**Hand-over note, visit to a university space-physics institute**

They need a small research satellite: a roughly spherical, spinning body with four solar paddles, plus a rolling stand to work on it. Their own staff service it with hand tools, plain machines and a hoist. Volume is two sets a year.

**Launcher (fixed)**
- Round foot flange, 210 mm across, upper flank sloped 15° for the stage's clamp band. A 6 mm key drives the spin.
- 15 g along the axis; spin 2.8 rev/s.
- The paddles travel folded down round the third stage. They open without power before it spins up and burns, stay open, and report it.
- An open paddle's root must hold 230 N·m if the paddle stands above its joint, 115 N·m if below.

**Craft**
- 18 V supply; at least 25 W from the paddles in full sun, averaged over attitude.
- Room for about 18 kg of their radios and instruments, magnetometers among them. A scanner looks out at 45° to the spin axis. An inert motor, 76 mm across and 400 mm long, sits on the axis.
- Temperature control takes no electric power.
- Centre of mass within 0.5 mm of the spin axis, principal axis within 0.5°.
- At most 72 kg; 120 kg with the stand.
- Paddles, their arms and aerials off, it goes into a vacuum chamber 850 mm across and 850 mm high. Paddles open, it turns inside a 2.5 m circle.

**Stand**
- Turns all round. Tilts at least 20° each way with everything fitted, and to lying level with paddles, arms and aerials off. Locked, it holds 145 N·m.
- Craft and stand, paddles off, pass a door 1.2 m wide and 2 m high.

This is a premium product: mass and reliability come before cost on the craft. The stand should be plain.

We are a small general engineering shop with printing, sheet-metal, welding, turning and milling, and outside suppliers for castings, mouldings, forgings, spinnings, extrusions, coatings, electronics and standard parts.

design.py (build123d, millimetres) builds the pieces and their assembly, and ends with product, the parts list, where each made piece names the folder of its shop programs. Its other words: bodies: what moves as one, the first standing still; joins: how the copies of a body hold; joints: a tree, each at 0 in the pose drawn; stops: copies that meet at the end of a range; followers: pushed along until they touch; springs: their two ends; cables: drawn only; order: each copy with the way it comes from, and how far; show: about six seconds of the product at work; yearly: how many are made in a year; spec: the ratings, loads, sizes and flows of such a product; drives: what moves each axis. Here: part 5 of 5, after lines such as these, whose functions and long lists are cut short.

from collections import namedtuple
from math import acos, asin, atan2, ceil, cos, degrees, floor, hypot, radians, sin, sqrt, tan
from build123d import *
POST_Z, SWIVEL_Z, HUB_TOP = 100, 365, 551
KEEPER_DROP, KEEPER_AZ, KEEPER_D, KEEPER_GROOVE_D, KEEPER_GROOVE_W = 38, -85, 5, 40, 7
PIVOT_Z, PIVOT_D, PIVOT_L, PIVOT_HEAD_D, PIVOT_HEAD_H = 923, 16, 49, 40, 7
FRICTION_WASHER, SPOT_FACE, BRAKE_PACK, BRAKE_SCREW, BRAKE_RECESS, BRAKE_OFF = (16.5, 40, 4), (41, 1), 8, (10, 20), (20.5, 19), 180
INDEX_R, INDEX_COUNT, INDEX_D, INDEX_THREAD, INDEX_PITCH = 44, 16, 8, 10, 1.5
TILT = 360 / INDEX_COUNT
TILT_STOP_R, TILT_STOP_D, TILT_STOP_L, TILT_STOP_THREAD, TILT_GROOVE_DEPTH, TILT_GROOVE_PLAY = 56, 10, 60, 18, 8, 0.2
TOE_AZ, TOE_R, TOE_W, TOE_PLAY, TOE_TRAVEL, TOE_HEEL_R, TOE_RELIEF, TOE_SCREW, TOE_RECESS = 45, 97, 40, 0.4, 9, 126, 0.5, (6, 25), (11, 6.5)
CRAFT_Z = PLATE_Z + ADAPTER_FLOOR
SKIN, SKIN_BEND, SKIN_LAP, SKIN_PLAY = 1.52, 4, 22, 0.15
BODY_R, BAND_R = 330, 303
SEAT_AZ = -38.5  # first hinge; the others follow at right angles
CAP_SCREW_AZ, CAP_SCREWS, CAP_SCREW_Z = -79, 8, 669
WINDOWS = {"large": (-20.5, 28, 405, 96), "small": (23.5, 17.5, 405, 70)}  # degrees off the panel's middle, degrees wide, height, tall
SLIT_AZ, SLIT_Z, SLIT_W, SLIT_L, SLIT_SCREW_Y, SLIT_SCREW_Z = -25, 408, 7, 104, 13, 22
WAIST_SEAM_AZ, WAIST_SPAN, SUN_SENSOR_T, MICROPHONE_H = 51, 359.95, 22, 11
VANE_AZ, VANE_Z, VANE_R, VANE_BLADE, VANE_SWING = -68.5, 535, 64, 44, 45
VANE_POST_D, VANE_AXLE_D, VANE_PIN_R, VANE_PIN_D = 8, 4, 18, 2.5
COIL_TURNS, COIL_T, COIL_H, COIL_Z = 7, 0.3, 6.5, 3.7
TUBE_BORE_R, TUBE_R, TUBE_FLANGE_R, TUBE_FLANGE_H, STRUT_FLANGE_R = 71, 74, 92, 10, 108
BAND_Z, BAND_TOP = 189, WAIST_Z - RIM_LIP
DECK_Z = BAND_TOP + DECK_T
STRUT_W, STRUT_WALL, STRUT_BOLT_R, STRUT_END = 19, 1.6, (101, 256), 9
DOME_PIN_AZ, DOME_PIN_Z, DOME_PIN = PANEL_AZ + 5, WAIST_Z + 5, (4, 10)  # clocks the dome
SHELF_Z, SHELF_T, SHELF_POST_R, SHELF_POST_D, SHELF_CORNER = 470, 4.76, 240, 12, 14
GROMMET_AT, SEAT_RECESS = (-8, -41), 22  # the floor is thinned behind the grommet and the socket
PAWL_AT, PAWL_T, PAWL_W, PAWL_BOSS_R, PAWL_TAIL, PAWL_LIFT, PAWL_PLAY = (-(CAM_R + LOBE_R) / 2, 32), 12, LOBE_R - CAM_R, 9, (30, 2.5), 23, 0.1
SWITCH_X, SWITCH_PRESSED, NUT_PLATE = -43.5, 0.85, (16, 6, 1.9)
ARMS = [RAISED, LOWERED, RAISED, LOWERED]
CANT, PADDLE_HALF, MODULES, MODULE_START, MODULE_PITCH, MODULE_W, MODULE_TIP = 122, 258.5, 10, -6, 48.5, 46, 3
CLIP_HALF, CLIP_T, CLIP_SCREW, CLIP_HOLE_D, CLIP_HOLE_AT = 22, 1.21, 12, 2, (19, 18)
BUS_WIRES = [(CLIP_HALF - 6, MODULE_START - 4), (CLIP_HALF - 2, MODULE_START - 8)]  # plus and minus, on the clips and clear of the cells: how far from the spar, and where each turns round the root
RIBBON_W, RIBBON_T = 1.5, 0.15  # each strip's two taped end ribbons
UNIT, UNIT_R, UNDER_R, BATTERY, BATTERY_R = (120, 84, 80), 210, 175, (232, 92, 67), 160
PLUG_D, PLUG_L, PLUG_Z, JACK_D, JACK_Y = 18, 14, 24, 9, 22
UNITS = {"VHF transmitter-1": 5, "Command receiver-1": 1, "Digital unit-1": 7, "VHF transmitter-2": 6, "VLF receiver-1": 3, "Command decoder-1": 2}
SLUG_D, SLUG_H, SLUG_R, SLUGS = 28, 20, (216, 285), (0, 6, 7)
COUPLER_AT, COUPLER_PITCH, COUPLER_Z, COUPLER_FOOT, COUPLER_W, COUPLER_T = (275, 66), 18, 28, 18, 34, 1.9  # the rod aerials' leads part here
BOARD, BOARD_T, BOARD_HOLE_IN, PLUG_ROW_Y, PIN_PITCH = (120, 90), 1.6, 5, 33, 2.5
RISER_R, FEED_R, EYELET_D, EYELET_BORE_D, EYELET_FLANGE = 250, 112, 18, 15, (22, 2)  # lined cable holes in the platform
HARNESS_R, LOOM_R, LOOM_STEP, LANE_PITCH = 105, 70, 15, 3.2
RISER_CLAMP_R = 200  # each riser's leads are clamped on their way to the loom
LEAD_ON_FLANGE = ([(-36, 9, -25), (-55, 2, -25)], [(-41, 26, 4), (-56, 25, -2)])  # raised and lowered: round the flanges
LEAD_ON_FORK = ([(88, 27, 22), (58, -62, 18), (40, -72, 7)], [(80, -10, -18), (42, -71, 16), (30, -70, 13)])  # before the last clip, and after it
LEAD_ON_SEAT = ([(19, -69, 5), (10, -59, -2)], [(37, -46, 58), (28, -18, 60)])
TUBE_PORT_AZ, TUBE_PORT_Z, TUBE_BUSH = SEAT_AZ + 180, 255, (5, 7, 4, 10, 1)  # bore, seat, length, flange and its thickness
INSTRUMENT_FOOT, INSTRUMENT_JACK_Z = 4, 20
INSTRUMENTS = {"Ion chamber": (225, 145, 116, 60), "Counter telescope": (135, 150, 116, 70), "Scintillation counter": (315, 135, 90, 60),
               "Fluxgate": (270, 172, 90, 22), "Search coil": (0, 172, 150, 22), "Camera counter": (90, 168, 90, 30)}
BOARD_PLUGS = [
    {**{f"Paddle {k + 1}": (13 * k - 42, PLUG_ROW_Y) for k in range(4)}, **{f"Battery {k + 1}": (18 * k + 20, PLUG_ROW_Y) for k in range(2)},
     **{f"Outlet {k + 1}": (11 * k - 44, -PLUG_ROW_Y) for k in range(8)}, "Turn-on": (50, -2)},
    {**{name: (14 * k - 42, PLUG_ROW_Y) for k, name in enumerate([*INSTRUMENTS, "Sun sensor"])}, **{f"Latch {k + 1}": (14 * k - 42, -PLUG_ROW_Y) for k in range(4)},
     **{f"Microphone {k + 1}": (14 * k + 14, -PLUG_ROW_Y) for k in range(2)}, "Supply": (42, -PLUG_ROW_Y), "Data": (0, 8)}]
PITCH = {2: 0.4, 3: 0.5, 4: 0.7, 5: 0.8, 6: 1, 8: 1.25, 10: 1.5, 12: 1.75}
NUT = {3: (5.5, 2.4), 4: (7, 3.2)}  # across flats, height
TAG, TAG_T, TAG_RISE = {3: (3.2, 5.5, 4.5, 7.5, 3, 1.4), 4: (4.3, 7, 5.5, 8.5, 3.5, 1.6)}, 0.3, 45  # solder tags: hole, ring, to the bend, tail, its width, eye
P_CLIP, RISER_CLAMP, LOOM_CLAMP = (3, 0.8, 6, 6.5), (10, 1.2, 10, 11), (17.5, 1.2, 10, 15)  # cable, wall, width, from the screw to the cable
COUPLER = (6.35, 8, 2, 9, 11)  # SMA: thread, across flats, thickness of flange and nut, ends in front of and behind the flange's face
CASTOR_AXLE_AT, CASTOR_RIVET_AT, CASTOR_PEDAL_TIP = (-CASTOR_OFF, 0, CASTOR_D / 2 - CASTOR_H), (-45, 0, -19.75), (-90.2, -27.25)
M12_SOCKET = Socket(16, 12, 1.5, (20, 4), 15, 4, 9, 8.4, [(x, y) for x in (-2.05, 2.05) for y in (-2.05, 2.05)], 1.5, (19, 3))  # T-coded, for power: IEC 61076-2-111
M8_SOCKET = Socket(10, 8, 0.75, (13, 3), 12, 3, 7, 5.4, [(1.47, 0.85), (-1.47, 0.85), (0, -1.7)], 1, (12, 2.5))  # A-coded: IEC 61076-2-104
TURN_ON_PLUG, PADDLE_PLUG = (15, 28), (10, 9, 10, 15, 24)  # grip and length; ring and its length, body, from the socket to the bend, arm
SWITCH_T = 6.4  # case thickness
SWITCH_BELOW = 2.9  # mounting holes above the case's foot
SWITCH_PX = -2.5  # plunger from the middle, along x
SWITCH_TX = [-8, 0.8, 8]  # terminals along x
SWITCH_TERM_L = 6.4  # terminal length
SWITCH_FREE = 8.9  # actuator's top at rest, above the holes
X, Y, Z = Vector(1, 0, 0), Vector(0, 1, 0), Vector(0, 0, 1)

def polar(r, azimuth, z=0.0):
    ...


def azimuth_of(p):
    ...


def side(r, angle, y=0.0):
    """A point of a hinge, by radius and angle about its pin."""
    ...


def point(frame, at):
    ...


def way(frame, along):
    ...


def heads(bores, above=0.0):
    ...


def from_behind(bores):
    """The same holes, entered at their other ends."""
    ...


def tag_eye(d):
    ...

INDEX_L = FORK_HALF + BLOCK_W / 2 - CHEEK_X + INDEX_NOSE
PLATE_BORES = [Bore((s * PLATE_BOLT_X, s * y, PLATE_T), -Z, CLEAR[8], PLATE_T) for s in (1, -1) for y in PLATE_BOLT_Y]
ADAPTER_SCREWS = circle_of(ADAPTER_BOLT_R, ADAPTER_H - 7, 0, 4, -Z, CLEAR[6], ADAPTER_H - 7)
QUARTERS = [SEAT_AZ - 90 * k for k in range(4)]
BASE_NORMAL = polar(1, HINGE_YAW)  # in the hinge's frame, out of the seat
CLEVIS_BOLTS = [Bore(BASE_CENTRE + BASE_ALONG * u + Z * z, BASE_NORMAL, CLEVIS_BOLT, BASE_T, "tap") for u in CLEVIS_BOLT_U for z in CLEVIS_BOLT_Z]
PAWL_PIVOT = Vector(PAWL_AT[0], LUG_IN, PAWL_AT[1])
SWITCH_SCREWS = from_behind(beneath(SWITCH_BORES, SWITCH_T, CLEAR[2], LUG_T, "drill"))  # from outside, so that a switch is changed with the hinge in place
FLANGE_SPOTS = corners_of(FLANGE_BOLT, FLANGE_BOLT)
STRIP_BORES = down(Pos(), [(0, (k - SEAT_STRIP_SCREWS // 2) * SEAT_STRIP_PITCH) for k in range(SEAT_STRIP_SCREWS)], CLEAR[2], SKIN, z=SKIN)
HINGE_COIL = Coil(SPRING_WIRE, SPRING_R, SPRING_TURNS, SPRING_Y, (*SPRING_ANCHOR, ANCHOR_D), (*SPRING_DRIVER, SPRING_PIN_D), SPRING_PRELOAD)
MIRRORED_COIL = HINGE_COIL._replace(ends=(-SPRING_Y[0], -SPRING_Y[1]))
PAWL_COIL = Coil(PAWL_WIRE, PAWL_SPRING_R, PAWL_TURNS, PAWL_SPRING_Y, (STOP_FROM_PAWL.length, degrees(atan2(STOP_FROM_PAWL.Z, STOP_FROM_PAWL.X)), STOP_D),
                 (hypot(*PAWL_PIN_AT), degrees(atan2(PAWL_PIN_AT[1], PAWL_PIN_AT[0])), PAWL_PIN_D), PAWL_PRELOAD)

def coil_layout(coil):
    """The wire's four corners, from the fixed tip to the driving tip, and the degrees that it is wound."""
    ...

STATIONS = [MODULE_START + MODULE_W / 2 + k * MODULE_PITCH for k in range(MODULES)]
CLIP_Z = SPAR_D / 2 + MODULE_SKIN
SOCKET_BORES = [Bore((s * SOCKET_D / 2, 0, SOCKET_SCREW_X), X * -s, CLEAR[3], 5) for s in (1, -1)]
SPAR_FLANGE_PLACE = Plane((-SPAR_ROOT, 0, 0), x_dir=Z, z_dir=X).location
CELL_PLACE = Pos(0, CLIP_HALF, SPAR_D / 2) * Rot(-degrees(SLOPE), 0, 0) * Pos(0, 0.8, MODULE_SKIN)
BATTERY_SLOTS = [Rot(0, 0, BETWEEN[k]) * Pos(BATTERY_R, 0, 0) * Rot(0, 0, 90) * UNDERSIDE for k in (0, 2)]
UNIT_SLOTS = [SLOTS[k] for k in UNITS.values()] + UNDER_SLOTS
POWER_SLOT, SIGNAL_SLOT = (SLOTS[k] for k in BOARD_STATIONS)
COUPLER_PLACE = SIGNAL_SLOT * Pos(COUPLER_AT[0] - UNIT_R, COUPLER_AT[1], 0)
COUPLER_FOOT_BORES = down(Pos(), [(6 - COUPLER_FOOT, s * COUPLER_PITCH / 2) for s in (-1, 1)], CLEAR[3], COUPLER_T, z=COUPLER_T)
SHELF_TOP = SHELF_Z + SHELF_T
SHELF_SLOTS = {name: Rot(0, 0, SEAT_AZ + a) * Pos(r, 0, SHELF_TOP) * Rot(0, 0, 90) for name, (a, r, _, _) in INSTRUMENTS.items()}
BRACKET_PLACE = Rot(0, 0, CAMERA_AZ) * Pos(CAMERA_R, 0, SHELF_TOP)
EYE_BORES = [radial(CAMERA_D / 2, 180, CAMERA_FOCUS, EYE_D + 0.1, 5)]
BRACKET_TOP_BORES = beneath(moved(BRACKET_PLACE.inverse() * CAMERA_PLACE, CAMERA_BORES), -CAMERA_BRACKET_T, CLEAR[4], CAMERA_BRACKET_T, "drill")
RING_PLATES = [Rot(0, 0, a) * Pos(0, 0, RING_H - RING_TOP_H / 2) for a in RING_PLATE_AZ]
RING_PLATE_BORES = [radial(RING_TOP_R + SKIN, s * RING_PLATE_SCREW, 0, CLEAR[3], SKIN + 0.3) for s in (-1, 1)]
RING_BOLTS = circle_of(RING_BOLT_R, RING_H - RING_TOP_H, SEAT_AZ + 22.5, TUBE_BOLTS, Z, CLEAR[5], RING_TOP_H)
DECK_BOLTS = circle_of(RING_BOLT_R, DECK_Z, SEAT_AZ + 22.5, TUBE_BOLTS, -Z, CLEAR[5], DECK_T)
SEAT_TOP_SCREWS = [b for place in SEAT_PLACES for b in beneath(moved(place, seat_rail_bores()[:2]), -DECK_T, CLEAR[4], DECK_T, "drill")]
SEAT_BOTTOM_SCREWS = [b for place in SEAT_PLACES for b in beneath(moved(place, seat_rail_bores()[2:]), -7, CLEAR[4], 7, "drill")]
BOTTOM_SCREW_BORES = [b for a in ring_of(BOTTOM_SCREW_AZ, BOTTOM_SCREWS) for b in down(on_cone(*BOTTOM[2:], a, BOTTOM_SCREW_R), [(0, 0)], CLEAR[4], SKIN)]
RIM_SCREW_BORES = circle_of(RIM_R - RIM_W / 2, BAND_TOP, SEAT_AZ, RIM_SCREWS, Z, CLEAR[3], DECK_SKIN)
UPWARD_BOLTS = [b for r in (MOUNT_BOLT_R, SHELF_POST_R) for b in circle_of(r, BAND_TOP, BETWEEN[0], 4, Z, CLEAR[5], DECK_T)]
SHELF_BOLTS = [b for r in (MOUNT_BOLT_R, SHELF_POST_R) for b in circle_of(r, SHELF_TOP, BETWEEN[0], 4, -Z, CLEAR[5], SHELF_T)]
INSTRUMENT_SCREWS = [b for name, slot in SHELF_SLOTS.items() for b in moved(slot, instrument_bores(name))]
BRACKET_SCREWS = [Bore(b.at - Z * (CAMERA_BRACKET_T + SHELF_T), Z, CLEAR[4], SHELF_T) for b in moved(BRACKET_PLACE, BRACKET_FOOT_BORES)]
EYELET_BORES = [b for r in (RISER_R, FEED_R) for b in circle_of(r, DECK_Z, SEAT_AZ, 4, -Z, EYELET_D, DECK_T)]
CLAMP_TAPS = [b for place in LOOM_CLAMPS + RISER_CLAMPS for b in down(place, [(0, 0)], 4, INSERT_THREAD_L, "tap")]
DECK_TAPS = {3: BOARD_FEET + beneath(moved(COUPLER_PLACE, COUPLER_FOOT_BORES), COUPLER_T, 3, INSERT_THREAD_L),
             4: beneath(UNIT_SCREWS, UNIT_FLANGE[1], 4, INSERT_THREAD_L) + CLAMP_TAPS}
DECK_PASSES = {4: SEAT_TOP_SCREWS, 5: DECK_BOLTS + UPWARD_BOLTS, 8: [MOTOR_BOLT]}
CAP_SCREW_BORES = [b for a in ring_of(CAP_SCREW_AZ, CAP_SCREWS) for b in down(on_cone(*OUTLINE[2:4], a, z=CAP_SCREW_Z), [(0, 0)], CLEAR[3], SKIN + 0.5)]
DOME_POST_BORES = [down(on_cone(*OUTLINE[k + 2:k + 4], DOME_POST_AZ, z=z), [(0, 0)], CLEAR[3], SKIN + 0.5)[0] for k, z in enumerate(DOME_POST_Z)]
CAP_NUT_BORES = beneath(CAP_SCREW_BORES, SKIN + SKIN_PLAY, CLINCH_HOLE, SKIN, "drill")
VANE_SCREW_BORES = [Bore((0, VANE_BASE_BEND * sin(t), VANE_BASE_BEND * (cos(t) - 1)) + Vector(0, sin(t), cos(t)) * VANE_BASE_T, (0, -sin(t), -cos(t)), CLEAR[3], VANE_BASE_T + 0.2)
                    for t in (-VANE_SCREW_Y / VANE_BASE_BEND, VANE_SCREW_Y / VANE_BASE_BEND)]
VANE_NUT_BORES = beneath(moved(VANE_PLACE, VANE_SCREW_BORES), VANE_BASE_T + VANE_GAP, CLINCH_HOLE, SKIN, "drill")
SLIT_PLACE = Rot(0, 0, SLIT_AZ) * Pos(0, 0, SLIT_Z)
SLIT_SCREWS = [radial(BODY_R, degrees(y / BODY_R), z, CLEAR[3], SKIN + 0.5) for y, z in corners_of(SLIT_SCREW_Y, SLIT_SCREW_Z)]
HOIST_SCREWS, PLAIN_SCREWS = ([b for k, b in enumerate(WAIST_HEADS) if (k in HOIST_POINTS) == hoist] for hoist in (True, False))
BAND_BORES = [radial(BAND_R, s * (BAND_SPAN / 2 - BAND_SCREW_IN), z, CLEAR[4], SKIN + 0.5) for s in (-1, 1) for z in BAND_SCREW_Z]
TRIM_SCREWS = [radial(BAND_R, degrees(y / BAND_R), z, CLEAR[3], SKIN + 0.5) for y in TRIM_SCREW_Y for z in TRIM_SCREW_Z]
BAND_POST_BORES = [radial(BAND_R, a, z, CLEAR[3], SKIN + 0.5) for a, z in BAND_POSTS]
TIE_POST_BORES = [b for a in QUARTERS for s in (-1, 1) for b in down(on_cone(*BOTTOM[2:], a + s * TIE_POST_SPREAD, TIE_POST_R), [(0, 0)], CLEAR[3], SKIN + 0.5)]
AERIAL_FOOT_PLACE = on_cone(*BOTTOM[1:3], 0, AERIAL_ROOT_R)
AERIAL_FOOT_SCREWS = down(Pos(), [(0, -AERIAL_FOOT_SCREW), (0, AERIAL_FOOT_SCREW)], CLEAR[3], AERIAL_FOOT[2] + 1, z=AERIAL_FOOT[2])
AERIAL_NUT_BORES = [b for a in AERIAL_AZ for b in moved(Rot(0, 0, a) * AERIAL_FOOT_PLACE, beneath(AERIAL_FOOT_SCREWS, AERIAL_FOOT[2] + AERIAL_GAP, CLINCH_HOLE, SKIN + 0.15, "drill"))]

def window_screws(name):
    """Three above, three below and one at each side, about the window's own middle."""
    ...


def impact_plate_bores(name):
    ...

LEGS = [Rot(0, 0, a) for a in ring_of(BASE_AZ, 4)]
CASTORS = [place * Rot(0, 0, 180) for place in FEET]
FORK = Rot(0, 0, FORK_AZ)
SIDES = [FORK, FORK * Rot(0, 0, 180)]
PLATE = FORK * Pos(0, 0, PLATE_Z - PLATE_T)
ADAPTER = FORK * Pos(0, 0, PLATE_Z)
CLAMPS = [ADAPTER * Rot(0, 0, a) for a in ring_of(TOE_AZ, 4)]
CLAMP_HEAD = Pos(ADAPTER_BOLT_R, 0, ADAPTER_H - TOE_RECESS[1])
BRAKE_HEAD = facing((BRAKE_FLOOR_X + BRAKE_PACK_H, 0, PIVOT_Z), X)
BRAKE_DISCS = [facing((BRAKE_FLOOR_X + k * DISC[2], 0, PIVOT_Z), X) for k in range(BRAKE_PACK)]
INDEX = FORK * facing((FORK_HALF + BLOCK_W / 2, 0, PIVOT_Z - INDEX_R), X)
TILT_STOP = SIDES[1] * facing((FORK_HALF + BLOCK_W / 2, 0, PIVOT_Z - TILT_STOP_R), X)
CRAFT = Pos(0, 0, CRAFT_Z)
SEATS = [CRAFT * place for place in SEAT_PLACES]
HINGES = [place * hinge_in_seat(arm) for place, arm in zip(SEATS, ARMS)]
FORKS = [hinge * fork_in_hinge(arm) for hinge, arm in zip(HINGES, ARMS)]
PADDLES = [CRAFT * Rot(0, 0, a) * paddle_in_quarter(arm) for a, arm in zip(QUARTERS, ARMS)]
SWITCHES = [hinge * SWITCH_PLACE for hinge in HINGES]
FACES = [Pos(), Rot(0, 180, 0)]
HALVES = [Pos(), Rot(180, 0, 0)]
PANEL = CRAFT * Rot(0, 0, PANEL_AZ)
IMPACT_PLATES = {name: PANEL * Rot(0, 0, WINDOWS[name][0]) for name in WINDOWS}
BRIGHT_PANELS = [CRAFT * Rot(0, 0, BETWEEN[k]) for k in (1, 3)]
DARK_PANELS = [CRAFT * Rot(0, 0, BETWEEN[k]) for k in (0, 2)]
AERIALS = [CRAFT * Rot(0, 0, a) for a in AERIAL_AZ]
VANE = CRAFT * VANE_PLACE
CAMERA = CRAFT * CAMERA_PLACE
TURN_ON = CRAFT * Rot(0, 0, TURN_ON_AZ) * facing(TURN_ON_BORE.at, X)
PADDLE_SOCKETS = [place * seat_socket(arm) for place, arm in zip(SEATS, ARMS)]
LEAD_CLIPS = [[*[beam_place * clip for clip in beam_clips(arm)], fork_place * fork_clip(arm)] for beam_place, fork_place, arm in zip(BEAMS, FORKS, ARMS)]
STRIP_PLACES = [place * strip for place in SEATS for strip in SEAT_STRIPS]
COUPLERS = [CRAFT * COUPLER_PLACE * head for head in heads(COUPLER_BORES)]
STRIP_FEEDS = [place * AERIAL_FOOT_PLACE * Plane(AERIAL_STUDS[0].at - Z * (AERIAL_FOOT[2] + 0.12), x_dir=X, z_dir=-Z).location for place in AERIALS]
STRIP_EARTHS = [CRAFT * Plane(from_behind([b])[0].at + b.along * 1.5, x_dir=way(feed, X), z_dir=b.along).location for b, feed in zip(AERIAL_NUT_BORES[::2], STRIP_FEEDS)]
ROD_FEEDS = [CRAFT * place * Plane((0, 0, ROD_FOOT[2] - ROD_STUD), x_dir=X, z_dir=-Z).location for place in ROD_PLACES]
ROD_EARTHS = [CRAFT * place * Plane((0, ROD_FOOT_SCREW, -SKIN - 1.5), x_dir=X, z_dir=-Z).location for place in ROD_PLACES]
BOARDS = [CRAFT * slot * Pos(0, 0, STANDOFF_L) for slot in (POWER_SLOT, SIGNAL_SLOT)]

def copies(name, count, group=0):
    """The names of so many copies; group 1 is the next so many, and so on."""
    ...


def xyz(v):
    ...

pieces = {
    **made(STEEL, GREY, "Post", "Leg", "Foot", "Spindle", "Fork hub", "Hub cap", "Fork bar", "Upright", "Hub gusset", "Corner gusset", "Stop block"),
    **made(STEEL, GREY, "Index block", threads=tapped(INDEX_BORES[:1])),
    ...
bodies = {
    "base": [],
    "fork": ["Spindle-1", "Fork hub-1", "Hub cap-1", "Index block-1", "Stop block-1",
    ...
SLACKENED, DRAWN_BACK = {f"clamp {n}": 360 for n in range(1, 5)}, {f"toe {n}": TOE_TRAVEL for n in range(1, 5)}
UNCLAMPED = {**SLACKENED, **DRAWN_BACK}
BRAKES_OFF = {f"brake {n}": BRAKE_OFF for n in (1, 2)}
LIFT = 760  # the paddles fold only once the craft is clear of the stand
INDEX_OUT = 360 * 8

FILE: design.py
joints = [
    {"name": "swivel", "type": "hinge", "on": "base", "moves": "fork", "at": [0, 0, SWIVEL_Z], "axis": [0, 0, 1]},
    {"name": "index", "type": "screw", "on": "fork", "moves": "index knob", "at": xyz(INDEX.position), "axis": xyz(way(INDEX, Z)), "pitch": INDEX_PITCH, "range": [0, 360 * INDEX_L / INDEX_PITCH], "comes_out": True},
    {"name": "tilt stop", "type": "screw", "on": "fork", "moves": "tilt stop", "at": xyz(TILT_STOP.position), "axis": xyz(way(TILT_STOP, Z)), "pitch": PITCH[TILT_STOP_D],
     "range": [0, 360 * TILT_STOP_L / PITCH[TILT_STOP_D]], "comes_out": True},
    # With paddles and aerials fitted the cradle has room for one step each way, and the stop screw keeps it to that
    {"name": "tilt", "type": "hinge", "on": "fork", "moves": "cradle", "at": [0, 0, PIVOT_Z], "axis": xyz(way(FORK, X)), "range": [-TILT, TILT],
     "after": {"index": INDEX_OUT, **BRAKES_OFF}, "holds_by": ["Friction washer-1", "Cheek-1"]},
    *[{"name": f"brake {k + 1}", "type": "screw", "on": "fork", "moves": f"brake {k + 1}", "at": xyz((s * BRAKE_HEAD).position), "axis": xyz(way(s, X)), "pitch": PITCH[BRAKE_SCREW[0]],
       "range": [0, 360 * BRAKE_SCREW[1] / PITCH[BRAKE_SCREW[0]]], "comes_out": True} for k, s in enumerate(SIDES)],
    *[{"name": f"clamp {k + 1}", "type": "screw", "on": "cradle", "moves": f"clamp {k + 1}", "at": xyz((place * CLAMP_HEAD).position), "axis": [0, 0, 1], "pitch": PITCH[TOE_SCREW[0]],
       "range": [0, 360 * TOE_SCREW[1] / PITCH[TOE_SCREW[0]]], "comes_out": True} for k, place in enumerate(CLAMPS)],
    *[{"name": f"toe {k + 1}", "type": "slide", "on": "cradle", "moves": f"toe {k + 1}", "at": xyz((place * CLAMP_HEAD).position), "axis": xyz(way(place, X)), "range": [0, TOE_TRAVEL],
       "after": {f"clamp {k + 1}": 360}, "holds_by": [f"Clamp screw-{k + 1}", f"Toe clamp-{k + 1}"]} for k, place in enumerate(CLAMPS)],
    {"name": "separation", "type": "turn-slide", "on": "cradle", "moves": "craft", "at": [0, 0, CRAFT_Z], "axis": [0, 0, 1], "range": {"slide": [0, LIFT], "turn": [0, 720]},
     "comes_out": True, "lifts_off": True, "after": {**UNCLAMPED, "separation.slide": LIFT}},
    {"name": "vane", "type": "hinge", "on": "craft", "moves": "vane", "at": xyz(VANE.position), "axis": xyz(way(VANE, Z)), "range": [0, VANE_SWING], "holds_by": "load"},
]
stops = [*[{"joint": "tilt", "at": s * TILT, "between": ["Cheek-2", "Tilt stop-1"]} for s in (-1, 1)],
         *[{"joint": f"toe {n}", "at": at, "between": [f"Toe clamp-{n}", f"Clamp screw-{n}"]} for n in range(1, 5) for at in (0, TOE_TRAVEL)],
         *[{"joint": "vane", "at": at, "between": ["Vane pin-1", "Vane base-1"]} for at in (0, VANE_SWING)]]
springs = [{"copy": "Bimetal coil-1", "from": ["craft", xyz(point(VANE, polar(VANE_POST_D / 2, 45, COIL_Z + COIL_H / 2)))],
            "to": ["vane", xyz(point(VANE, polar(VANE_PIN_R, 45, COIL_Z + COIL_H / 2)))]}]
followers = []
TOP_UNITS = list(UNITS)
UNDER_UNITS = ["UHF transmitter-1", "Converter-1"]
DECK_SKINS = ["Platform lower skin-1", "Platform upper skin-1"]
DECK_INSERTS = [c for kind, table in (("insert", DECK_TAPS), ("sleeve", DECK_PASSES)) for size, bores in table.items() for c in copies(f"M{size} {kind}", len(bores))]
PATCHES = ["Light patch-1", "Dark patch-1", *copies("Hidden patch", 2)]

# The stand has fillet welds, each arm a butt weld; the dome's skirts, its doubler and the straps are spot welded; each pawl spacer lies loose on its pin.
# Glue on the keeper screw is locking compound, as on every screw of the craft, where it isn't listed
joins = [
    *[[a, b, "weld"] for n in range(1, 5) for a, b in (("Post-1", f"Leg-{n}"), (f"Leg-{n}", f"Foot-{n}"), ("Bottom shell-1", f"Strap-{n}"))],
    ["Spindle-1", "Fork hub-1", "weld"], ["Fork hub-1", "Hub cap-1", "weld"], ["Upright-1", "Index block-1", "weld"], ["Upright-2", "Stop block-1", "weld"],
    *[[a, b, "weld"] for n in (1, 2) for a, b in (
        ("Fork hub-1", f"Fork bar-{n}"), (f"Fork bar-{n}", f"Upright-{n}"), ("Fork hub-1", f"Hub gusset-{n}"), (f"Fork bar-{n}", f"Hub gusset-{n}"),
        (f"Fork bar-{n}", f"Corner gusset-{n}"), (f"Upright-{n}", f"Corner gusset-{n}"), (f"Cheek-{n}", f"Ledge-{n}"))],
    ["Swivel sleeve-1", "Post-1", "press"], ["Keeper screw-1", "Post-1", "glue"], *[[f"Pivot bush-{n}", f"Cheek-{n}", "press"] for n in (1, 2)],
    ["Key pin-1", "Cross plate-1", "press"], ["Pivot lock screw-1", "Index block-1", "glue"], ["Pivot lock screw-2", "Stop block-1", "glue"],
    ["Waist-1", "Shoulder cone-1", "weld"], ["Waist-1", "Waist doubler-1", "weld"], ["Dome pin-1", "Rim ring-1", "press"], ["Shoulder cone-1", "Upper cone-1", "weld"], ["Collar-1", "Top cap-1", "glue"],
    ["Microphone-1", "Large impact plate-1", "glue"], ["Microphone-2", "Small impact plate-1", "glue"],
    *[[c, "Vane base-1", "glue"] for c in PATCHES], ["Vane post-1", "Vane base-1", "press"],
    ["Vane pin-1", "Vane-1", "press"], ["Vane bearing outer-1", "Vane-1", "glue"], ["Bimetal coil-1", "Vane post-1", "crimp"],
    ["Camera mirror-1", "Camera tube-1", "glue"], ["Camera eye-1", "Camera tube-1", "glue"],
    *[[c, skin, "glue"] for c in ("Platform core-1", "Rim ring-1", *DECK_INSERTS) for skin in DECK_SKINS], ["Platform pilot-1", DECK_SKINS[0], "glue"],
    *[[c, DECK_SKINS[1], "glue"] for c in copies("Cable eyelet", len(EYELET_BORES))],
    ["Tube bush-1", "Centre tube-1", "glue"],
    *[[c, "Top cap-1", "press"] for c in copies("Cap nut", CAP_SCREWS) + copies("Rod foot nut", 4)], *[[c, "Shoulder cone-1", "press"] for c in copies("Vane nut", 2)],
    *[[c, "Bottom shell-1", "press"] for c in copies("Aerial foot nut", 4)],
    *[[c, f"{name.title()} impact plate-1", "press"] for k, name in enumerate(WINDOWS) for c in copies("Impact plate nut", 8, k)],
]


def put(names, along=None, travel=None, **more):
    step = {"put": [names] if isinstance(names, str) else list(names), **more}
    return step if along is None else {**step, "from": xyz(Vector(along).normalized()), "travel": travel}


def drive(name, frames, bores, first=0, travel=30):
    """Steps that put in the screws of these holes, those that go the same way together."""
    ways = {}
    for k, along in enumerate(way(frame, b.along).normalized() for frame in frames for b in bores):
        ways.setdefault(tuple(xyz(-along)), []).append(f"{name}-{first + k + 1}")
    return [put(names, along, travel) for along, names in ways.items()]


def group(name, steps, along=None, travel=None, **more):
    return [{"group": name, "steps": steps}, put("@" + name, along, travel, **more)]


def under_rim(place):
    """A band panel comes in a little low, under the rim screws' heads."""
    return [xyz(way(place, move)) for move in (X * 14, -Z * 4, X * 30)]


def paddle_steps(k):
    steps, paddle = [put(f"Spar-{k + 1}"), put(f"Spar flange-{k + 1}", way(PADDLES[k], -X), 40), put(copies("Flange dowel", 2, k), way(PADDLES[k], -X), 15)], PADDLES[k]
    steps += drive("Socket screw", [paddle * SPAR_FLANGE_PLACE], SOCKET_BORES, 2 * k)
    cores, skins, clips = (copies(name, 2 * MODULES, k) for name in ("Module core", "Module skin", "Root clip"))
    strips, screws = copies("Cell strip", 4 * MODULES, k), copies("Clip screw", 4 * MODULES, k)
    for f, face in enumerate(FACES):
        steps += [put(names, way(paddle * face, Z), 20) for names in (skins[f::2], clips[f::2], screws[2 * f::4] + screws[2 * f + 1::4])]
        if f == 0:
            steps += [put(cores[h::2], way(paddle, -Z), 40) for h in (0, 1)]
    steps += [put(strips[2 * h + f::4], way(paddle * half * face * CELL_PLACE, Z), 10) for h, half in enumerate(HALVES) for f, face in enumerate(FACES)]
    joins.extend([core, skins[i // 2 * 2 + f], "glue"] for i, core in enumerate(cores) for f in (0, 1))
    joins.extend([strip, skins[i // 4 * 2 + (i // 2 + i) % 2], "glue"] for i, strip in enumerate(strips))
    return steps


hinge_steps, paddles_on = [], []
for k, (arm, hinge) in enumerate(zip(ARMS, HINGES)):
    n, kind = k + 1, ("Raised", "Lowered")[k % 2]
    arm_fork, arm_beam = (f"{kind} {part}-{k // 2 + 1}" for part in ("fork", "beam"))
    bushes, drivers, arbors, dowels = (copies(name, 2, k) for name in ("Hinge bush", "Spring driver", "Arbor", "Clevis dowel"))
    clips, clip_screws = copies("Lead clip", 3, k), copies("Lead clip screw", 3, k)
    pin, out = way(hinge, Y), way(hinge, X)
    bodies[f"paddle {n}"] = [arm_fork, arm_beam, f"Spar flange-{n}", f"Spar-{n}", *bushes, *drivers, *clips, *clip_screws,
                             *copies("Flange bolt", 4, k), *copies("Flange dowel", 2, k), *copies("Socket screw", 2, k),
                             *[c for name in ("Module core", "Module skin", "Root clip") for c in copies(name, 2 * MODULES, k)],
                             *copies("Cell strip", 4 * MODULES, k), *copies("Clip screw", 4 * MODULES, k)]
    bodies[f"pawl {n}"] = [f"Pawl-{n}", f"Pawl pin-{n}"]
    bodies[f"switch {n}"] = [f"Latch switch plunger-{n}"]
    bodies.update({f"castor {part} {n}": [f"Castor {part}-{n}"] for part in ("fork", "wheel", "pedal")})
    # The launcher's cord holds the paddles folded; once it is cut the springs open them, in free fall and before the spin-up, and the pawls drop in.
    joints += [
        {"name": f"hinge {n}", "type": "hinge", "on": "craft", "moves": f"paddle {n}", "at": xyz(hinge.position), "axis": xyz(pin), "range": [0, arm.stroke],
         "after": {**UNCLAMPED, "separation.slide": LIFT, f"latch {n}": PAWL_LIFT}, "holds_by": [f"Pawl-{n}", arm_fork]},
        {"name": f"latch {n}", "type": "hinge", "on": "craft", "moves": f"pawl {n}", "at": xyz(point(hinge, PAWL_PIVOT)), "axis": xyz(pin), "range": [0, PAWL_LIFT]},
        {"name": f"switch {n}", "type": "slide", "on": "craft", "moves": f"switch {n}", "at": xyz(point(SWITCHES[k], (SWITCH_PX, SWITCH_FREE, SWITCH_T / 2))),
         "axis": xyz(way(SWITCHES[k], Y)), "range": [SWITCH_PRESSED - 1, SWITCH_PRESSED]},
        {"name": f"castor swivel {n}", "type": "hinge", "on": "base", "moves": f"castor fork {n}", "at": xyz(CASTORS[k].position), "axis": [0, 0, 1]},
        {"name": f"castor wheel {n}", "type": "hinge", "on": f"castor fork {n}", "moves": f"castor wheel {n}",
         "at": xyz(point(CASTORS[k], CASTOR_AXLE_AT)), "axis": xyz(way(CASTORS[k], Y))},
        {"name": f"castor brake {n}", "type": "hinge", "on": f"castor fork {n}", "moves": f"castor pedal {n}", "at": xyz(point(CASTORS[k], CASTOR_RIVET_AT)),
         "axis": xyz(way(CASTORS[k], -Y)), "range": [0, 15], "holds_by": [f"Castor pedal-{n}", f"Castor fork-{n}"]},
    ]
    followers.append({"joint": f"switch {n}", "between": [f"Latch switch plunger-{n}", f"Pawl-{n}"], "toward": 1})
    stops += [{"joint": f"hinge {n}", "at": 0, "between": [arm_fork, f"Open stop-{n}"]}, {"joint": f"hinge {n}", "at": arm.stroke, "between": [arm_fork, f"Fold stop-{n}"]},
              {"joint": f"latch {n}", "at": 0, "between": [f"Pawl-{n}", arm_fork]}, {"joint": f"latch {n}", "at": PAWL_LIFT, "between": [f"Pawl-{n}", f"Open stop-{n}"]}]
    for name, coil, place, body in (("Right spring", HINGE_COIL, hinge, "paddle"), ("Left spring", MIRRORED_COIL, hinge, "paddle"),
                                    ("Pawl spring", PAWL_COIL, hinge * Pos(PAWL_PIVOT.X, 0, PAWL_PIVOT.Z), "pawl")):
        wire = coil_layout(coil)
        springs.append({"copy": f"{name}-{n}", "from": ["craft", xyz(point(place, wire[0]))], "to": [f"{body} {n}", xyz(point(place, wire[3]))]})
    joins += [[arm_fork, arm_beam, "weld"], [f"Spar-{n}", f"Spar flange-{n}", "glue"], [f"Pawl pin-{n}", f"Pawl-{n}", "press"],
              [f"Grommet-{n}", f"{kind} seat-{k // 2 + 1}", "snap"], *[[c, f"Spar flange-{n}", "press"] for c in copies("Flange dowel", 2, k)],
              *[[c, arm_fork, "press"] for c in bushes + drivers],
              *[[c, f"Clevis-{n}", "press"] for c in (*dowels, f"Open stop-{n}", f"Fold stop-{n}", f"Pawl pivot-{n}", f"Spring anchor-{n}")]]
    arm_steps = [put(arm_fork), put(arm_beam, way(FORKS[k], arm.facing), 20),
                 *[put(c, pin * s, 25) for pair in (bushes, drivers) for c, s in zip(pair, (1, -1))]]
    hinge_steps += group(f"hinge {n}", [
        put(f"Clevis-{n}"), put(dowels, way(hinge, -BASE_NORMAL), 20), put(f"Spring anchor-{n}", -pin, 70),
        put([f"Open stop-{n}", f"Fold stop-{n}"], pin, 60),
        put([f"Latch switch {part}-{n}" for part in ("case", "plunger", "terminals")], way(hinge, Z), 40),
        put(f"Nut plate-{n}", way(hinge, Z), 40), *drive("Switch screw", [hinge], SWITCH_SCREWS, 2 * k, 20),
        *[step for hand, core, s in (("Right", arbors[0], 1), ("Left", arbors[1], -1))
          for step in group(f"{hand} spring {n}", [put(f"{hand} spring-{n}"), put(core, pin * s, 40)], out, 60)],
        *group(f"arm {n}", arm_steps, way(hinge, side(1, 25)), 70), put(f"Hinge pin-{n}", pin, 120), put(f"Hinge washer-{n}", -pin, 15), put(f"Hinge nut-{n}", -pin, 15),
        *group(f"pawl {n}", [put(f"Pawl-{n}"), put(f"Pawl pin-{n}", -pin, 15)], way(hinge, Z), 50),
        *group(f"pawl spring {n}", [put(f"Pawl spring-{n}"), put(f"Pawl spacer-{n}", -pin, 40)], way(hinge, Z), 40), put(f"Pawl pivot-{n}", pin, 60)], way(SEATS[k], X), 40)
    hinge_steps += drive("Clevis bolt", [hinge], CLEVIS_BOLTS, 4 * k)
    paddles_on += [*group(f"paddle {n}", paddle_steps(k), way(PADDLES[k], X), 30),
                   *[put(c, path=[xyz(way(PADDLES[k] * SPAR_FLANGE_PLACE, move)) for move in (Z * 14, Vector(spot) * 2)]) for c, spot in zip(copies("Flange bolt", 4, k), FLANGE_SPOTS)],
                   *[put(c, way(place, Z), 10) for *pair, place in zip(clips, clip_screws, LEAD_CLIPS[k]) for c in pair],
                   put(f"Paddle plug-{n}", way(SEATS[k], X), 120)]

base_steps = [put("Post-1"), *[put(f"{name}-{k + 1}", way(place, X), 40) for name in ("Leg", "Foot") for k, place in enumerate(LEGS)], put("Swivel sleeve-1", Z, 110),
              *[put([f"Castor {part}-{n}" for part in ("plate", "fork", "wheel", "pedal")], -Z, 20) for n in range(1, 5)],
              *[put(copies("Castor bolt", 4, k)[j::2], path=[[0, 0, -20], xyz(way(place, Y * s * 40))]) for k, place in enumerate(CASTORS) for j, s in enumerate((-1, 1))]]
fork_steps = [put("Fork hub-1"), put("Spindle-1", -Z, 30), put("Hub cap-1", Z, 20)]
cradle_steps = [put("Cross plate-1"), put("Key pin-1", Z, 15), put("Adapter ring-1", Z, 20), *drive("Adapter screw", [ADAPTER], ADAPTER_SCREWS)]
for k, s in enumerate(SIDES):
    n, outward = k + 1, way(s, X)
    fork_steps += [put(f"Fork bar-{n}", outward, 40), put(f"Upright-{n}", Z, 50), put(f"Hub gusset-{n}", outward - Z, 30), put(f"Corner gusset-{n}", Z - outward, 30),
                   put(("Index block-1", "Stop block-1")[k], Z, 20)]
    cradle_steps += group(f"cheek {n}", [put(f"Cheek-{n}"), put(f"Ledge-{n}", -outward, 20), put(f"Pivot bush-{n}", outward, 20)], outward, 50)
cradle_steps += drive("Plate bolt", [PLATE], PLATE_BORES, travel=40)
slug_steps = [[put(f"{name}-{k + 1}", Z, 30) for k, station in enumerate(SLUGS) if station // 4 == plane for name in ("Trim slug", "Slug screw")] for plane in (0, 1)]
platform_steps = [
    put(DECK_SKINS[0]), put("Rim ring-1", Z, 30), put("Platform core-1", Z, 30), put(DECK_INSERTS, Z, 30), put(DECK_SKINS[1], Z, 20), put("Platform pilot-1", -Z, 10),
    put(copies("Cable eyelet", len(EYELET_BORES)), Z, 40), put("Dome pin-1", polar(1, DOME_PIN_AZ), 15), *drive("Rim screw", [CRAFT], RIM_SCREW_BORES),
    put(["Motor mount-1", *copies("Shelf post", 4)], Z, 20), *drive("Mount bolt", [CRAFT], UPWARD_BOLTS, travel=45),
    put("Rocket motor-1", Z, 150), put("Motor bolt-1", -Z, 45), put(UNDER_UNITS + copies("Battery", 2), -Z, 20), put(copies("Unit screw", 40)[24:], -Z, 20),
    put("Coupler bracket-1", Z, 20), *drive("Coupler bracket screw", [COUPLER_PLACE], COUPLER_FOOT_BORES),
    put(copies("Aerial coupler", 2), way(COUPLER_PLACE, X), 15), put(copies("Coupler nut", 2), way(COUPLER_PLACE, -X), 15)]
dome_steps = [
    put("Waist-1"), put("Waist doubler-1", -Z, 30), *group("cones", [put("Shoulder cone-1"), put("Upper cone-1", -Z, 250), *drive("Vane nut", [CRAFT], from_behind(VANE_NUT_BORES), travel=10)], Z, 40),
    *group("cap", [put("Top cap-1"), *drive("Cap nut", [CRAFT], from_behind(CAP_NUT_BORES), travel=10), put(copies("Rod foot nut", 4), -Z, 10), put("Collar-1", -Z, 30),
                   put(copies("Rod foot", 2), Z, 20), put(copies("Rod foot screw", 4), Z, 30), put(copies("Rod aerial", 2), Z, 30),
                   put(copies("Rod feed tag", 2) + copies("Earth tag", 2, 1), -Z, 10), put(copies("Rod feed screw", 2) + copies("Earth nut", 2, 1), -Z, 10)], -Z, 620),
    *[put(f"Dome tie post-{k + 1}", b.along, 20) for k, b in enumerate(DOME_POST_BORES)], *drive("Dome tie screw", [CRAFT], DOME_POST_BORES),
    *drive("Cap screw", [CRAFT], CAP_SCREW_BORES), put("Sun sensor-1", way(SLIT_PLACE, -X), 20), *drive("Sun sensor screw", [SLIT_PLACE], SLIT_SCREWS),
    *group("vane", [put("Vane base-1"), put([*PATCHES, "Vane post-1"], way(VANE, Z), 20), put("Bimetal coil-1", way(VANE, Z), 20),
                    *group("blades", [put("Vane-1"), put("Vane pin-1", way(VANE, Z), 20), put(["Vane bearing inner-1", "Vane bearing outer-1"], way(VANE, Z), 10)], way(VANE, Z), 20),
                    put("Vane clip-1", way(VANE, -X), 10)], way(VANE, Z), 20),
    *drive("Vane screw", [VANE], VANE_SCREW_BORES)]
panel_steps = [put("Sensor panel-1")]
for k, name in enumerate(WINDOWS):
    inward = way(IMPACT_PLATES[name], -X)
    nuts = drive("Impact plate nut", [IMPACT_PLATES[name]], from_behind(impact_plate_bores(name)), 8 * k, 10)
    panel_steps += [*group(f"{name} impact plate", [put(f"{name.title()} impact plate-1"), *nuts, put(f"Microphone-{k + 1}", inward, 20)], inward, 20),
                    *drive("Impact plate screw", [IMPACT_PLATES[name]], window_screws(name), 8 * k)]
bottom_steps = [put("Bottom shell-1"), put(copies("Strap", 4), -Z, 20), *drive("Aerial foot nut", [CRAFT], from_behind(AERIAL_NUT_BORES), travel=10),
                *[put(f"Bottom tie post-{k + 1}", b.along, 20) for k, b in enumerate(TIE_POST_BORES)], *drive("Bottom tie screw", [CRAFT], TIE_POST_BORES)]
for k, place in enumerate(AERIALS):
    below = way(place * AERIAL_FOOT_PLACE, Z)
    bottom_steps += [put(f"Aerial foot-{k + 1}", below, 20), *drive("Aerial foot screw", [place * AERIAL_FOOT_PLACE], AERIAL_FOOT_SCREWS, 2 * k),
                     put(f"Strip aerial-{k + 1}", below, 20), put([f"Aerial screw-{k + 1}", f"Feed screw-{k + 1}"], below, 30),
                     *[put(c, -below, 15) for c in (f"Feed nut-{2 * k + 1}", f"Strip feed tag-{k + 1}", f"Feed nut-{2 * k + 2}", f"Earth tag-{k + 1}", f"Earth nut-{k + 1}")]]
band_steps = [put(f"Dark panel-{k + 1}", path=under_rim(place)) for k, place in enumerate(DARK_PANELS)]
for k, place in enumerate(BRIGHT_PANELS):
    band_steps += group(f"band panel {k + 1}", [
        put(f"Bright panel-{k + 1}"), put([f"Balance weight-{k + 1}", *copies("Band tie post", 2, k)], way(place, -X), 20),
        *drive("Weight screw", [place], TRIM_SCREWS, 4 * k), *drive("Band tie screw", [place], BAND_POST_BORES, 2 * k)], path=under_rim(place))
craft_steps = [
    put("Centre tube-1"), put("Tube bush-1", polar(1, TUBE_PORT_AZ), 10), put("Launch ring-1", -Z, 20),
    *[put(f"Ring plate-{k + 1}", way(place, X), 10) for k, place in enumerate(RING_PLATES)], *drive("Ring plate screw", RING_PLATES, RING_PLATE_BORES, travel=10),
    *group("socket", [put("Socket plate-1"), put("Turn-on socket-1", way(TURN_ON, Z), 25), put("Socket nut-1", way(TURN_ON, -Z), 25)], -Z, 100), *drive("Ring bolt", [CRAFT], RING_BOLTS),
    *[put(f"Strut-{k + 1}", polar(1, a), 40) for k, a in enumerate(QUARTERS)], put("Lower ring-1", -Z, 30), put(copies("Strut screw", 8), Z, 30), *slug_steps[1],
    put(copies("Raised seat", 2) + copies("Lowered seat", 2), Z, 20), *drive("Lower seat screw", [CRAFT], SEAT_BOTTOM_SCREWS),
    *[put(f"{name}-{k + 1}", way(place, X * s), 20) for k, place in enumerate(SEATS) for name, s in (("Grommet", 1), ("Paddle socket", 1), ("Paddle socket nut", -1))],
    *[put(f"Seat strip-{k + 1}", way(place, Z), 10) for k, place in enumerate(STRIP_PLACES)], *drive("Strip screw", STRIP_PLACES, STRIP_BORES, travel=10), *hinge_steps,
    *group("platform", platform_steps, Z, 110), *drive("Platform bolt", [CRAFT], DECK_BOLTS, travel=45), *drive("Upper seat screw", [CRAFT], SEAT_TOP_SCREWS, travel=45),
    put(copies("Loom clamp", 4) + copies("Riser clamp", 4), Z, 30), *drive("Harness screw", [CRAFT], CLAMP_TAPS),
    put(TOP_UNITS + copies("Board post", 8), Z, 20), put(["Power board-1", "Signal board-1"], Z, 90),
    put(copies("Unit screw", 24) + copies("Board screw", 8), Z, 20),
    *group("shelf", [put("Shelf-1"), put([f"{name}-1" for name in INSTRUMENTS], Z, 20),
                     *group("camera", [put("Camera tube-1"), put("Camera mirror-1", way(CAMERA, Z), 110), put("Camera eye-1", way(CAMERA, -X), 40), put("Camera bracket-1", way(CAMERA, -Z), 20),
                                       *drive("Camera screw", [BRACKET_PLACE], BRACKET_TOP_BORES)], Z, 20),
                     *drive("Instrument screw", [CRAFT], INSTRUMENT_SCREWS, travel=140), *drive("Bracket screw", [CRAFT], BRACKET_SCREWS)], Z, 300),
    *drive("Shelf bolt", [CRAFT], SHELF_BOLTS, travel=20), *slug_steps[0],
    *group("bottom", bottom_steps, -Z, 200), *drive("Bottom screw", [CRAFT], BOTTOM_SCREW_BORES),
    *band_steps, *drive("Band screw", BRIGHT_PANELS + DARK_PANELS, BAND_BORES),
    *group("dome", dome_steps, Z, 440), *group("sensor panel", panel_steps, way(PANEL, X), 90), *drive("Waist screw", [CRAFT], PLAIN_SCREWS),
    *drive("Hoist point screw", [CRAFT], HOIST_SCREWS), *paddles_on, put("Turn-on plug-1", way(TURN_ON, Z), 45)]
pivot_steps = []
for k, s in enumerate(SIDES):
    outward = way(s, X)
    pivot_steps += [put(f"Friction washer-{k + 3}", -outward, 10), put(f"Pivot pin-{k + 1}", -outward, 60), put(f"Pivot lock screw-{k + 1}", Z, 20),
                    *[put(c, outward, 20) for c in (*copies("Disc spring", len(BRAKE_DISCS), k), f"Brake screw-{k + 1}")]]
order = [*base_steps, *group("fork", fork_steps, Z, 110), put("Keeper screw-1", polar(1, KEEPER_AZ), 20), *[put(f"Friction washer-{k + 1}", way(s, -X), 10) for k, s in enumerate(SIDES)],
         *group("cradle", cradle_steps, Z, 130), *pivot_steps, put("Tilt stop-1", way(SIDES[1], X), 65),
         put("Index knob-1", way(INDEX, Z), 70), put(copies("Toe clamp", 4), Z, 20), put(copies("Clamp screw", 4), Z, 40), {"group": "craft", "steps": craft_steps},
         put("@craft", Z, LIFT, aside={f"Toe clamp-{k + 1}": xyz(way(place, X * TOE_TRAVEL)) for k, place in enumerate(CLAMPS)})]


def named_in(steps):
    return [c for step in steps for c in (named_in(step["steps"]) if "group" in step else step["put"]) if not c.startswith("@")]


moving = {c for names in bodies.values() for c in names}
bodies["craft"] = [c for c in named_in(craft_steps) if c not in moving]
LATCHES = [f"latch {n}" for n in range(1, 5)]


# ================================================================ harness
def lead(d, finish, corners, body="craft"):
    """The points and headings of a cable that is laid along these corners, with bends of four diameters."""
    runs = [(b - a).normalized() for a, b in zip(corners, corners[1:])]
    through = [(corners[0], runs[0])]
    for before, corner, after, a, b in zip(corners, corners[1:], corners[2:], runs, runs[1:]):
        back = min(4 * d * tan(radians(max(a.get_angle(b), 10)) / 2), *((p - corner).length * (0.95 if p in (corners[0], corners[-1]) else 0.49) for p in (before, after)))
        through += [(corner - a * back, a), (corner + b * back, b)]
    return {"d": d, "finish": finish, "through": [[body, xyz(p), xyz(heading)] for p, heading in through + [(corners[-1], runs[-1])]]}


def points_in(frame, *corners):
    return [point(frame, c) for c in corners]


def laced(d, finish, first, last):
    """Two branches, each given from its plug to the loom, and the innermost free lane of the loom that joins them."""
    start = azimuth_of(first[-1]) - SEAT_AZ
    end = start + (azimuth_of(last[-1]) - azimuth_of(first[-1]) + 180) % 360 - 180
    low, high = sorted(a / LOOM_STEP for a in (start, end))
    ties = [(k + 0.5) * LOOM_STEP for k in range(ceil(low + 0.05), floor(high - 0.05))][::1 if end > start else -1]
    lane = next(lane for lane, taken in LANES.items() if taken.isdisjoint(a % 360 for a in ties))
    LANES[lane].update(a % 360 for a in ties)
    r, z = (LOOM_R + lane[0]) / cos(radians(LOOM_STEP / 2)), CRAFT_Z + DECK_Z + LOOM_CLAMP[0] / 2 + LOOM_CLAMP[1] + lane[1]
    return lead(d, finish, first + [polar(r, SEAT_AZ + a, z) for a in ties] + last[::-1])


def from_board(k, name, pin=0):
    """pin: pitches from the middle of the plug, for a single wire."""
    x, y = BOARD_PLUGS[k][name]
    x += pin * PIN_PITCH
    height = 36 + abs(x + BOARD[0] / 2) / 4
    return points_in(BOARDS[k], (x, y, BOARD_T), (x, y, height), (HARNESS_R - UNIT_R, y / 4, height))


def from_unit(k, y=0, z=0):
    """y, z: off the middle of its plug; at JACK_Y it is the jack."""
    end, z = -UNIT[0] / 2 - PLUG_L, PLUG_Z + z
    if k < len(TOP_UNITS):
        return points_in(CRAFT * UNIT_SLOTS[k], (end, y, z), (end - 12, y, z), (HARNESS_R - UNIT_R, y / 2, z))
    turn, beside = (-1, 0) if y == JACK_Y else (1, y)
    feed = CRAFT * Rot(0, 0, azimuth_of(UNIT_SLOTS[k].position) + 45 * turn)
    plug = points_in(CRAFT * UNIT_SLOTS[k], (end, y, z), (end - 17, y, z), (end - 17, y + (32 if turn < 0 else -45), z + 16))
    return plug + points_in(feed, *[(FEED_R - 3 + abs(beside), beside, height) for height in (BAND_TOP - 40, DECK_Z + 26)])


def up_riser(quarter, x, y):
    """x, y: off the middle of the eyelet; the leads keep their places through the clamp."""
    bundle, wall, wide, _ = RISER_CLAMP
    across, height = 0.8 * y, DECK_Z + wall + bundle / 2 + 0.7 * x
    return points_in(CRAFT * Rot(0, 0, quarter), (RISER_R + x, y, BAND_TOP - PLUG_Z), (RISER_R + x, y, DECK_Z + 20 + x / 2),
                     *[(RISER_CLAMP_R + s * wide, across, height) for s in (1, -1)], (FEED_R + EYELET_FLANGE[0], across, height + 10))


def through_seat(k, y, z):
    return points_in(SEATS[k] * Pos(0, *GROMMET_AT), (15, y, z), (-32, y, z))


def down_window(azimuth, z):
    """Through the nearest window of the shelf."""
    quarter = SEAT_AZ + 90 * round((azimuth - SEAT_AZ) / 90)
    at = quarter + max(-14, min(14, (azimuth - quarter) / 2))
    return points_in(CRAFT, *[polar(LOOM_R + 18, at, height) for height in (z, SHELF_Z - 40)])


def to_signal_board(name, *loop):
    """A lead of the dome: a service loop behind the large window, and down to its plug."""
    x, y = BOARD_PLUGS[1][name]
    return points_in(BOARDS[1], *loop, (x, y, loop[-1][2]), (x, y, BOARD_T))


def through_clips(places):
    cable, wall, wide, off = P_CLIP
    return [point(place, (x, off, cable / 2 + wall)) for place in places for x in (-2 * wide, 2 * wide)]


def aerial_tags(feed, d, earth):
    """The start of a coaxial lead at its feed's tag, and the pigtail of its braid."""
    core = points_in(feed, tag_eye(d), tag_eye(d) + side(26, TAG_RISE))
    braid = [*points_in(earth, tag_eye(3), tag_eye(3) + side(5, TAG_RISE)), point(feed, tag_eye(d) + side(12, TAG_RISE))]
    return core, lead(1, "tin", braid)

HEXAGONAL = [polar(i * LANE_PITCH, 0) + polar(j * LANE_PITCH, 60) for i in range(-3, 4) for j in range(-3, 4)]
LANES = {(p.X, p.Y): set() for p in sorted(HEXAGONAL, key=lambda p: (round(p.length, 1), p.Y)) if p.length < LOOM_CLAMP[0] / 2}  # with the ties at which each is taken
# Array, 22 V 0.8 A a face: plus and minus bus wire of each face, in PTFE -> paddle lead, 0.5 mm2 twin -> plug in the seat -> a blocking diode on the power board
# -> a charge relay -> the battery, two paddles to each. A trimmed comparator opens the relay at 20.4 V (1.46 V a cell at 20 C; the battery's thermistor takes 2.7 mV a cell off that
# for each kelvin), and shuts it again at 18.6 V.
# Each bus wire is bared at, and soldered to, the ribbon of every strip that ends under it.
# Batteries, 2 x 18 V 4 Ah: 1.5 mm2 twin and the thermistor's wire -> a 4 A fuse and a diode each -> the 12 A turn-on plug, which so bears what both fuses pass.
# Drawing it stops every load, and its socket then takes the ground charger. The charge relays are fed from the array or the charger: only their dividers stay on the batteries.
# Behind the plug, 18 V 2.9 A: a fuse and a twin lead for each of the eight units (UHF transmitter 2.2 A on 4 A, the others under 0.4 A on 1 A). Command receiver and decoder
# are always on; a relay sheds the other six when the batteries fall to 15.4 V, until they are back at 17.5 V. The converter's output feeds the signal board.
# Signal board, 18 V 0.1 A and 5 V 10 mA: feeds the six instruments and the sun sensor, takes their signals, the two microphones' and the four latch switches',
# and passes them to the digital unit. Signals: VLF receiver -> digital unit -> the three transmitters; command receiver -> decoder, which switches the transmitters.
# Coax: VHF transmitters -> strip aerials, UHF transmitter and command receiver -> couplers -> rod aerials; the VLF receiver shares the command receiver's.
# Above the platform the leads are laced into the loom, which four clamps hold down; four more hold the risers. The tie posts in the skin are for ground-test leads.
# The dome's leads are bonded along its wall, and are plugged in through the large window before the sensor panel goes on.
cables = []
for k, (arm, paddle) in enumerate(zip(ARMS, PADDLES)):
    body, bus_z = f"paddle {k + 1}", CLIP_Z + CLIP_T + RIBBON_T + 0.6
    for (bus_y, turn_x), finish in zip(BUS_WIRES, ("white plastic", "black plastic")):
        for half in HALVES:
            bus = [(STATIONS[-1], bus_y, bus_z), (turn_x, bus_y, bus_z), (turn_x, -bus_y, bus_z), (STATIONS[-1], -bus_y, bus_z)]
            cables.append(lead(1.2, finish, points_in(paddle * half, *bus), body))
        cables.append(lead(1.2, finish, points_in(paddle, *[(x, -bus_y - 1.2, s * bus_z) for x, s in ((MODULE_START + 6, 1), (turn_x, 1), (turn_x, -1), (MODULE_START + 6, -1))]), body))
    lead_y, (before, *after) = sum(y for y, _ in BUS_WIRES) / 2, LEAD_ON_FORK[k % 2]
    on_arm = lead(P_CLIP[0], "black rubber", [
        *points_in(paddle, *[(MODULE_START + x, lead_y, arm.lead_side * (bus_z + 1.6)) for x in (8, -10)], *LEAD_ON_FLANGE[k % 2]), *through_clips(LEAD_CLIPS[k][:2]),
        point(FORKS[k], before), *through_clips(LEAD_CLIPS[k][2:]), *points_in(FORKS[k], *after)], body)
    plug = [(PADDLE_PLUG[4] + x, 0, M8_SOCKET.flange[1] + PADDLE_PLUG[3]) for x in (12, 0)]
    to_plug = lead(P_CLIP[0], "black rubber", points_in(SEATS[k], *LEAD_ON_SEAT[k % 2]) + points_in(PADDLE_SOCKETS[k], *plug))
    cables.append({**to_plug, "through": on_arm["through"] + to_plug["through"]})
    cups = points_in(PADDLE_SOCKETS[k], (0, 0, -M8_SOCKET.tail - M8_SOCKET.cup), (0, 0, -34))
    cables.append(laced(3, "black rubber", cups + up_riser(QUARTERS[k], 4, 0), from_board(0, f"Paddle {k + 1}")))
    for s, x in ((-1, SWITCH_TX[0]), (1, SWITCH_TX[1])):
        terminal = points_in(SWITCHES[k], *[(x, -SWITCH_BELOW - drop, SWITCH_T / 2) for drop in (SWITCH_TERM_L, 56)])
        cables.append(laced(1.5, "white plastic", terminal + through_seat(k, 1.5 * s, 0) + up_riser(QUARTERS[k], 0, 4 * s), from_board(1, f"Latch {k + 1}", s / 2)))
for k, slot in enumerate(BATTERY_SLOTS):
    plug = points_in(CRAFT * slot, *[(BATTERY[0] / 2 + PLUG_L + x, 0, PLUG_Z) for x in (0, 14)])
    cables.append(laced(4, "red plastic", plug + up_riser(QUARTERS[2 * k - 1], -4, 0), from_board(0, f"Battery {k + 1}")))
cups = points_in(TURN_ON, *[(0, 0, -M12_SOCKET.tail - M12_SOCKET.cup - z) for z in (0, 24)])
socket = cups + points_in(CRAFT * Rot(0, 0, TUBE_PORT_AZ), (TUBE_BORE_R - 20, 0, TUBE_PORT_Z), (FEED_R + 3, 0, TUBE_PORT_Z), (FEED_R + 3, 0, DECK_Z + 30))
cables.append(laced(4.5, "red plastic", socket, from_board(0, "Turn-on")))
cables += [laced(3.5, "white plastic", from_unit(k), from_board(0, f"Outlet {k + 1}")) for k in range(len(UNIT_SLOTS))]
cables += [laced(3, "red plastic", from_unit(7, JACK_Y), from_board(1, "Supply")), laced(4.5, "grey plastic", from_unit(2, JACK_Y), from_board(1, "Data"))]
cables += [laced(2, "grey plastic", from_unit(*source), from_unit(*sink)) for source, sink in (
    ((4, 5, 0), (2, 0, -5)), ((2, 5, 0), (6, 4, 0)), ((2, -5, 0), (0, 5, 0)), ((2, 0, 5), (3, 5, 0)),
    ((1, 5, 0), (5, 0, -5)), ((5, 5, 0), (6, -4, 0)), ((5, -5, 0), (0, -5, 0)), ((5, 0, 5), (3, -5, 0)), ((1, -5, 0), (4, JACK_Y, 0)))]
for name, (azimuth, r, _, width) in INSTRUMENTS.items():
    for pin in (0, 1) if name == "Search coil" else (0,):  # the coil has a return wire of its own; the others' leads have three cores
        z = INSTRUMENT_JACK_Z + 3 * pin
        jack = points_in(CRAFT * SHELF_SLOTS[name], (0, width / 2 + PLUG_L, z), (0, width / 2 + PLUG_L + 12, z))
        cables.append(laced(3 - 1.5 * pin, "white plastic", jack[:1 + bool(azimuth % 90)] + down_window(SEAT_AZ + azimuth + 6 * pin, SHELF_TOP + z), from_board(1, name, pin)))
cables.append(lead(2, "white plastic", points_in(CAMERA * heads(EYE_BORES)[0], (0, 0, 5), (0, 0, 18))
                   + points_in(CRAFT * SHELF_SLOTS["Camera counter"], (0, 0, 110), (0, 0, INSTRUMENT_FOOT + 30))))
sensor = points_in(CRAFT * SLIT_PLACE, *[(BODY_R - SKIN - SUN_SENSOR_T - x, 0, 0) for x in (0, 20)])
along_wall = points_in(CRAFT, *[polar(BODY_R - 4, SLIT_AZ + 12 * k, SLIT_Z + 30) for k in range(2, 15)])
cables.append(lead(3, "white plastic", sensor + along_wall + to_signal_board("Sun sensor", (75, -60, 93), (70, 20, 93))))
for k, (name, frame) in enumerate(IMPACT_PLATES.items()):
    microphone = points_in(frame, *[(BODY_R - SKIN - MICROPHONE_H - x, 0, WINDOWS[name][2]) for x in (0, 20)])
    cables.append(lead(2.5, "white plastic", microphone + to_signal_board(f"Microphone {k + 1}", (60, 50 + 90 * k, 90), (-20, 30, 90), (-20, -20, 70 + 10 * k))))
for place, feed, earth, k in zip(AERIALS, STRIP_FEEDS, STRIP_EARTHS, (3, 0)):
    core, braid = aerial_tags(feed * Pos(0, 0, NUT[4][1]), 4, earth)
    below = points_in(place, (FEED_R + 16, -22, BAND_Z - 20), (FEED_R + 16, -22, BAND_Z + STRUT_W + 15), (FEED_R + 3, 0, BAND_TOP - 60), (FEED_R + 3, 0, DECK_Z + 30))
    cables += [laced(3, "brown plastic", core + below, from_unit(k, JACK_Y)), braid]
for feed, earth, place, k in zip(ROD_FEEDS[::-1], ROD_EARTHS[::-1], COUPLERS, (6, 1)):
    core, braid = aerial_tags(feed, 3, earth)
    start, end = azimuth_of(feed.position) % 360, azimuth_of(place.position) % 360
    under_cap = [polar(r, start + (end - start) * share, z) for r, z, share in ((115, 704, 0.3), (150, 688, 0.65), (190, 671, 1), (260, 594, 1), (320, 470, 1))]
    cables += [lead(3, "brown plastic", core + points_in(CRAFT, *under_cap) + points_in(place, (0, 0, 34), (0, 0, COUPLER[3]))), braid]
    inboard = points_in(place, (0, 0, -COUPLER[4]), (0, 0, -36)) + points_in(CRAFT * SIGNAL_SLOT, (-BOARD[0] / 2 - 10, BOARD[1] / 2 + 6, COUPLER_Z + 6), (HARNESS_R - UNIT_R, 10, COUPLER_Z + 6))
    cables.append(laced(3, "brown plastic", inboard, from_unit(k, JACK_Y)))

product = {
    "name": "Paddlewheel satellite on its handling stand",
    "yearly": 2,
    "pieces": pieces,
    "bodies": bodies,
    "joins": joins,
    "joints": joints,
    "stops": stops,
    "followers": followers,
    "springs": springs,
    "drives": [],  # springs open the paddles and heat turns the vane: no motor moves any joint
    "cables": cables,
    "order": order,
    "show": [
        {"move": {"index": INDEX_OUT, **BRAKES_OFF, "vane": VANE_SWING}, "seconds": 0.4},
        {"move": {"tilt": TILT, "swivel": 90}, "seconds": 0.6},
        {"move": {"tilt": 0, "swivel": 180}, "seconds": 0.6},
        {"move": {"index": 0, **dict.fromkeys(BRAKES_OFF, 0), **SLACKENED}, "seconds": 0.2},
        {"move": DRAWN_BACK, "seconds": 0.2},
        {"move": {"separation.slide": LIFT, **dict.fromkeys(LATCHES, PAWL_LIFT)}, "seconds": 0.8},
        {"move": {f"hinge {k + 1}": arm.stroke for k, arm in enumerate(ARMS)}, "seconds": 1.2},
        {"move": {f"hinge {n}": 0 for n in range(1, 5)}, "seconds": 1.0},
        {"move": {**dict.fromkeys(LATCHES, 0), "vane": 0}, "seconds": 0.2},
        {"move": {"separation.turn": 720}, "seconds": 1.6, "steady": True},
    ],
    # 64.4 kg of craft, and an estimated 46.8 kg of stand. At 2.8 rev/s a lowered paddle bears on its open stop and a raised one on its pawl,
    # which also takes the third stage's 15 g; the craft bears on the index pin when tilted, most when it lies level.
    "spec": {"grams": 111200, "volts": 18, "loads": [{"joint": name, "newton_metres": torque} for name, torque in (("hinge 1", 230), ("hinge 2", 115), ("tilt", 145))]},
}
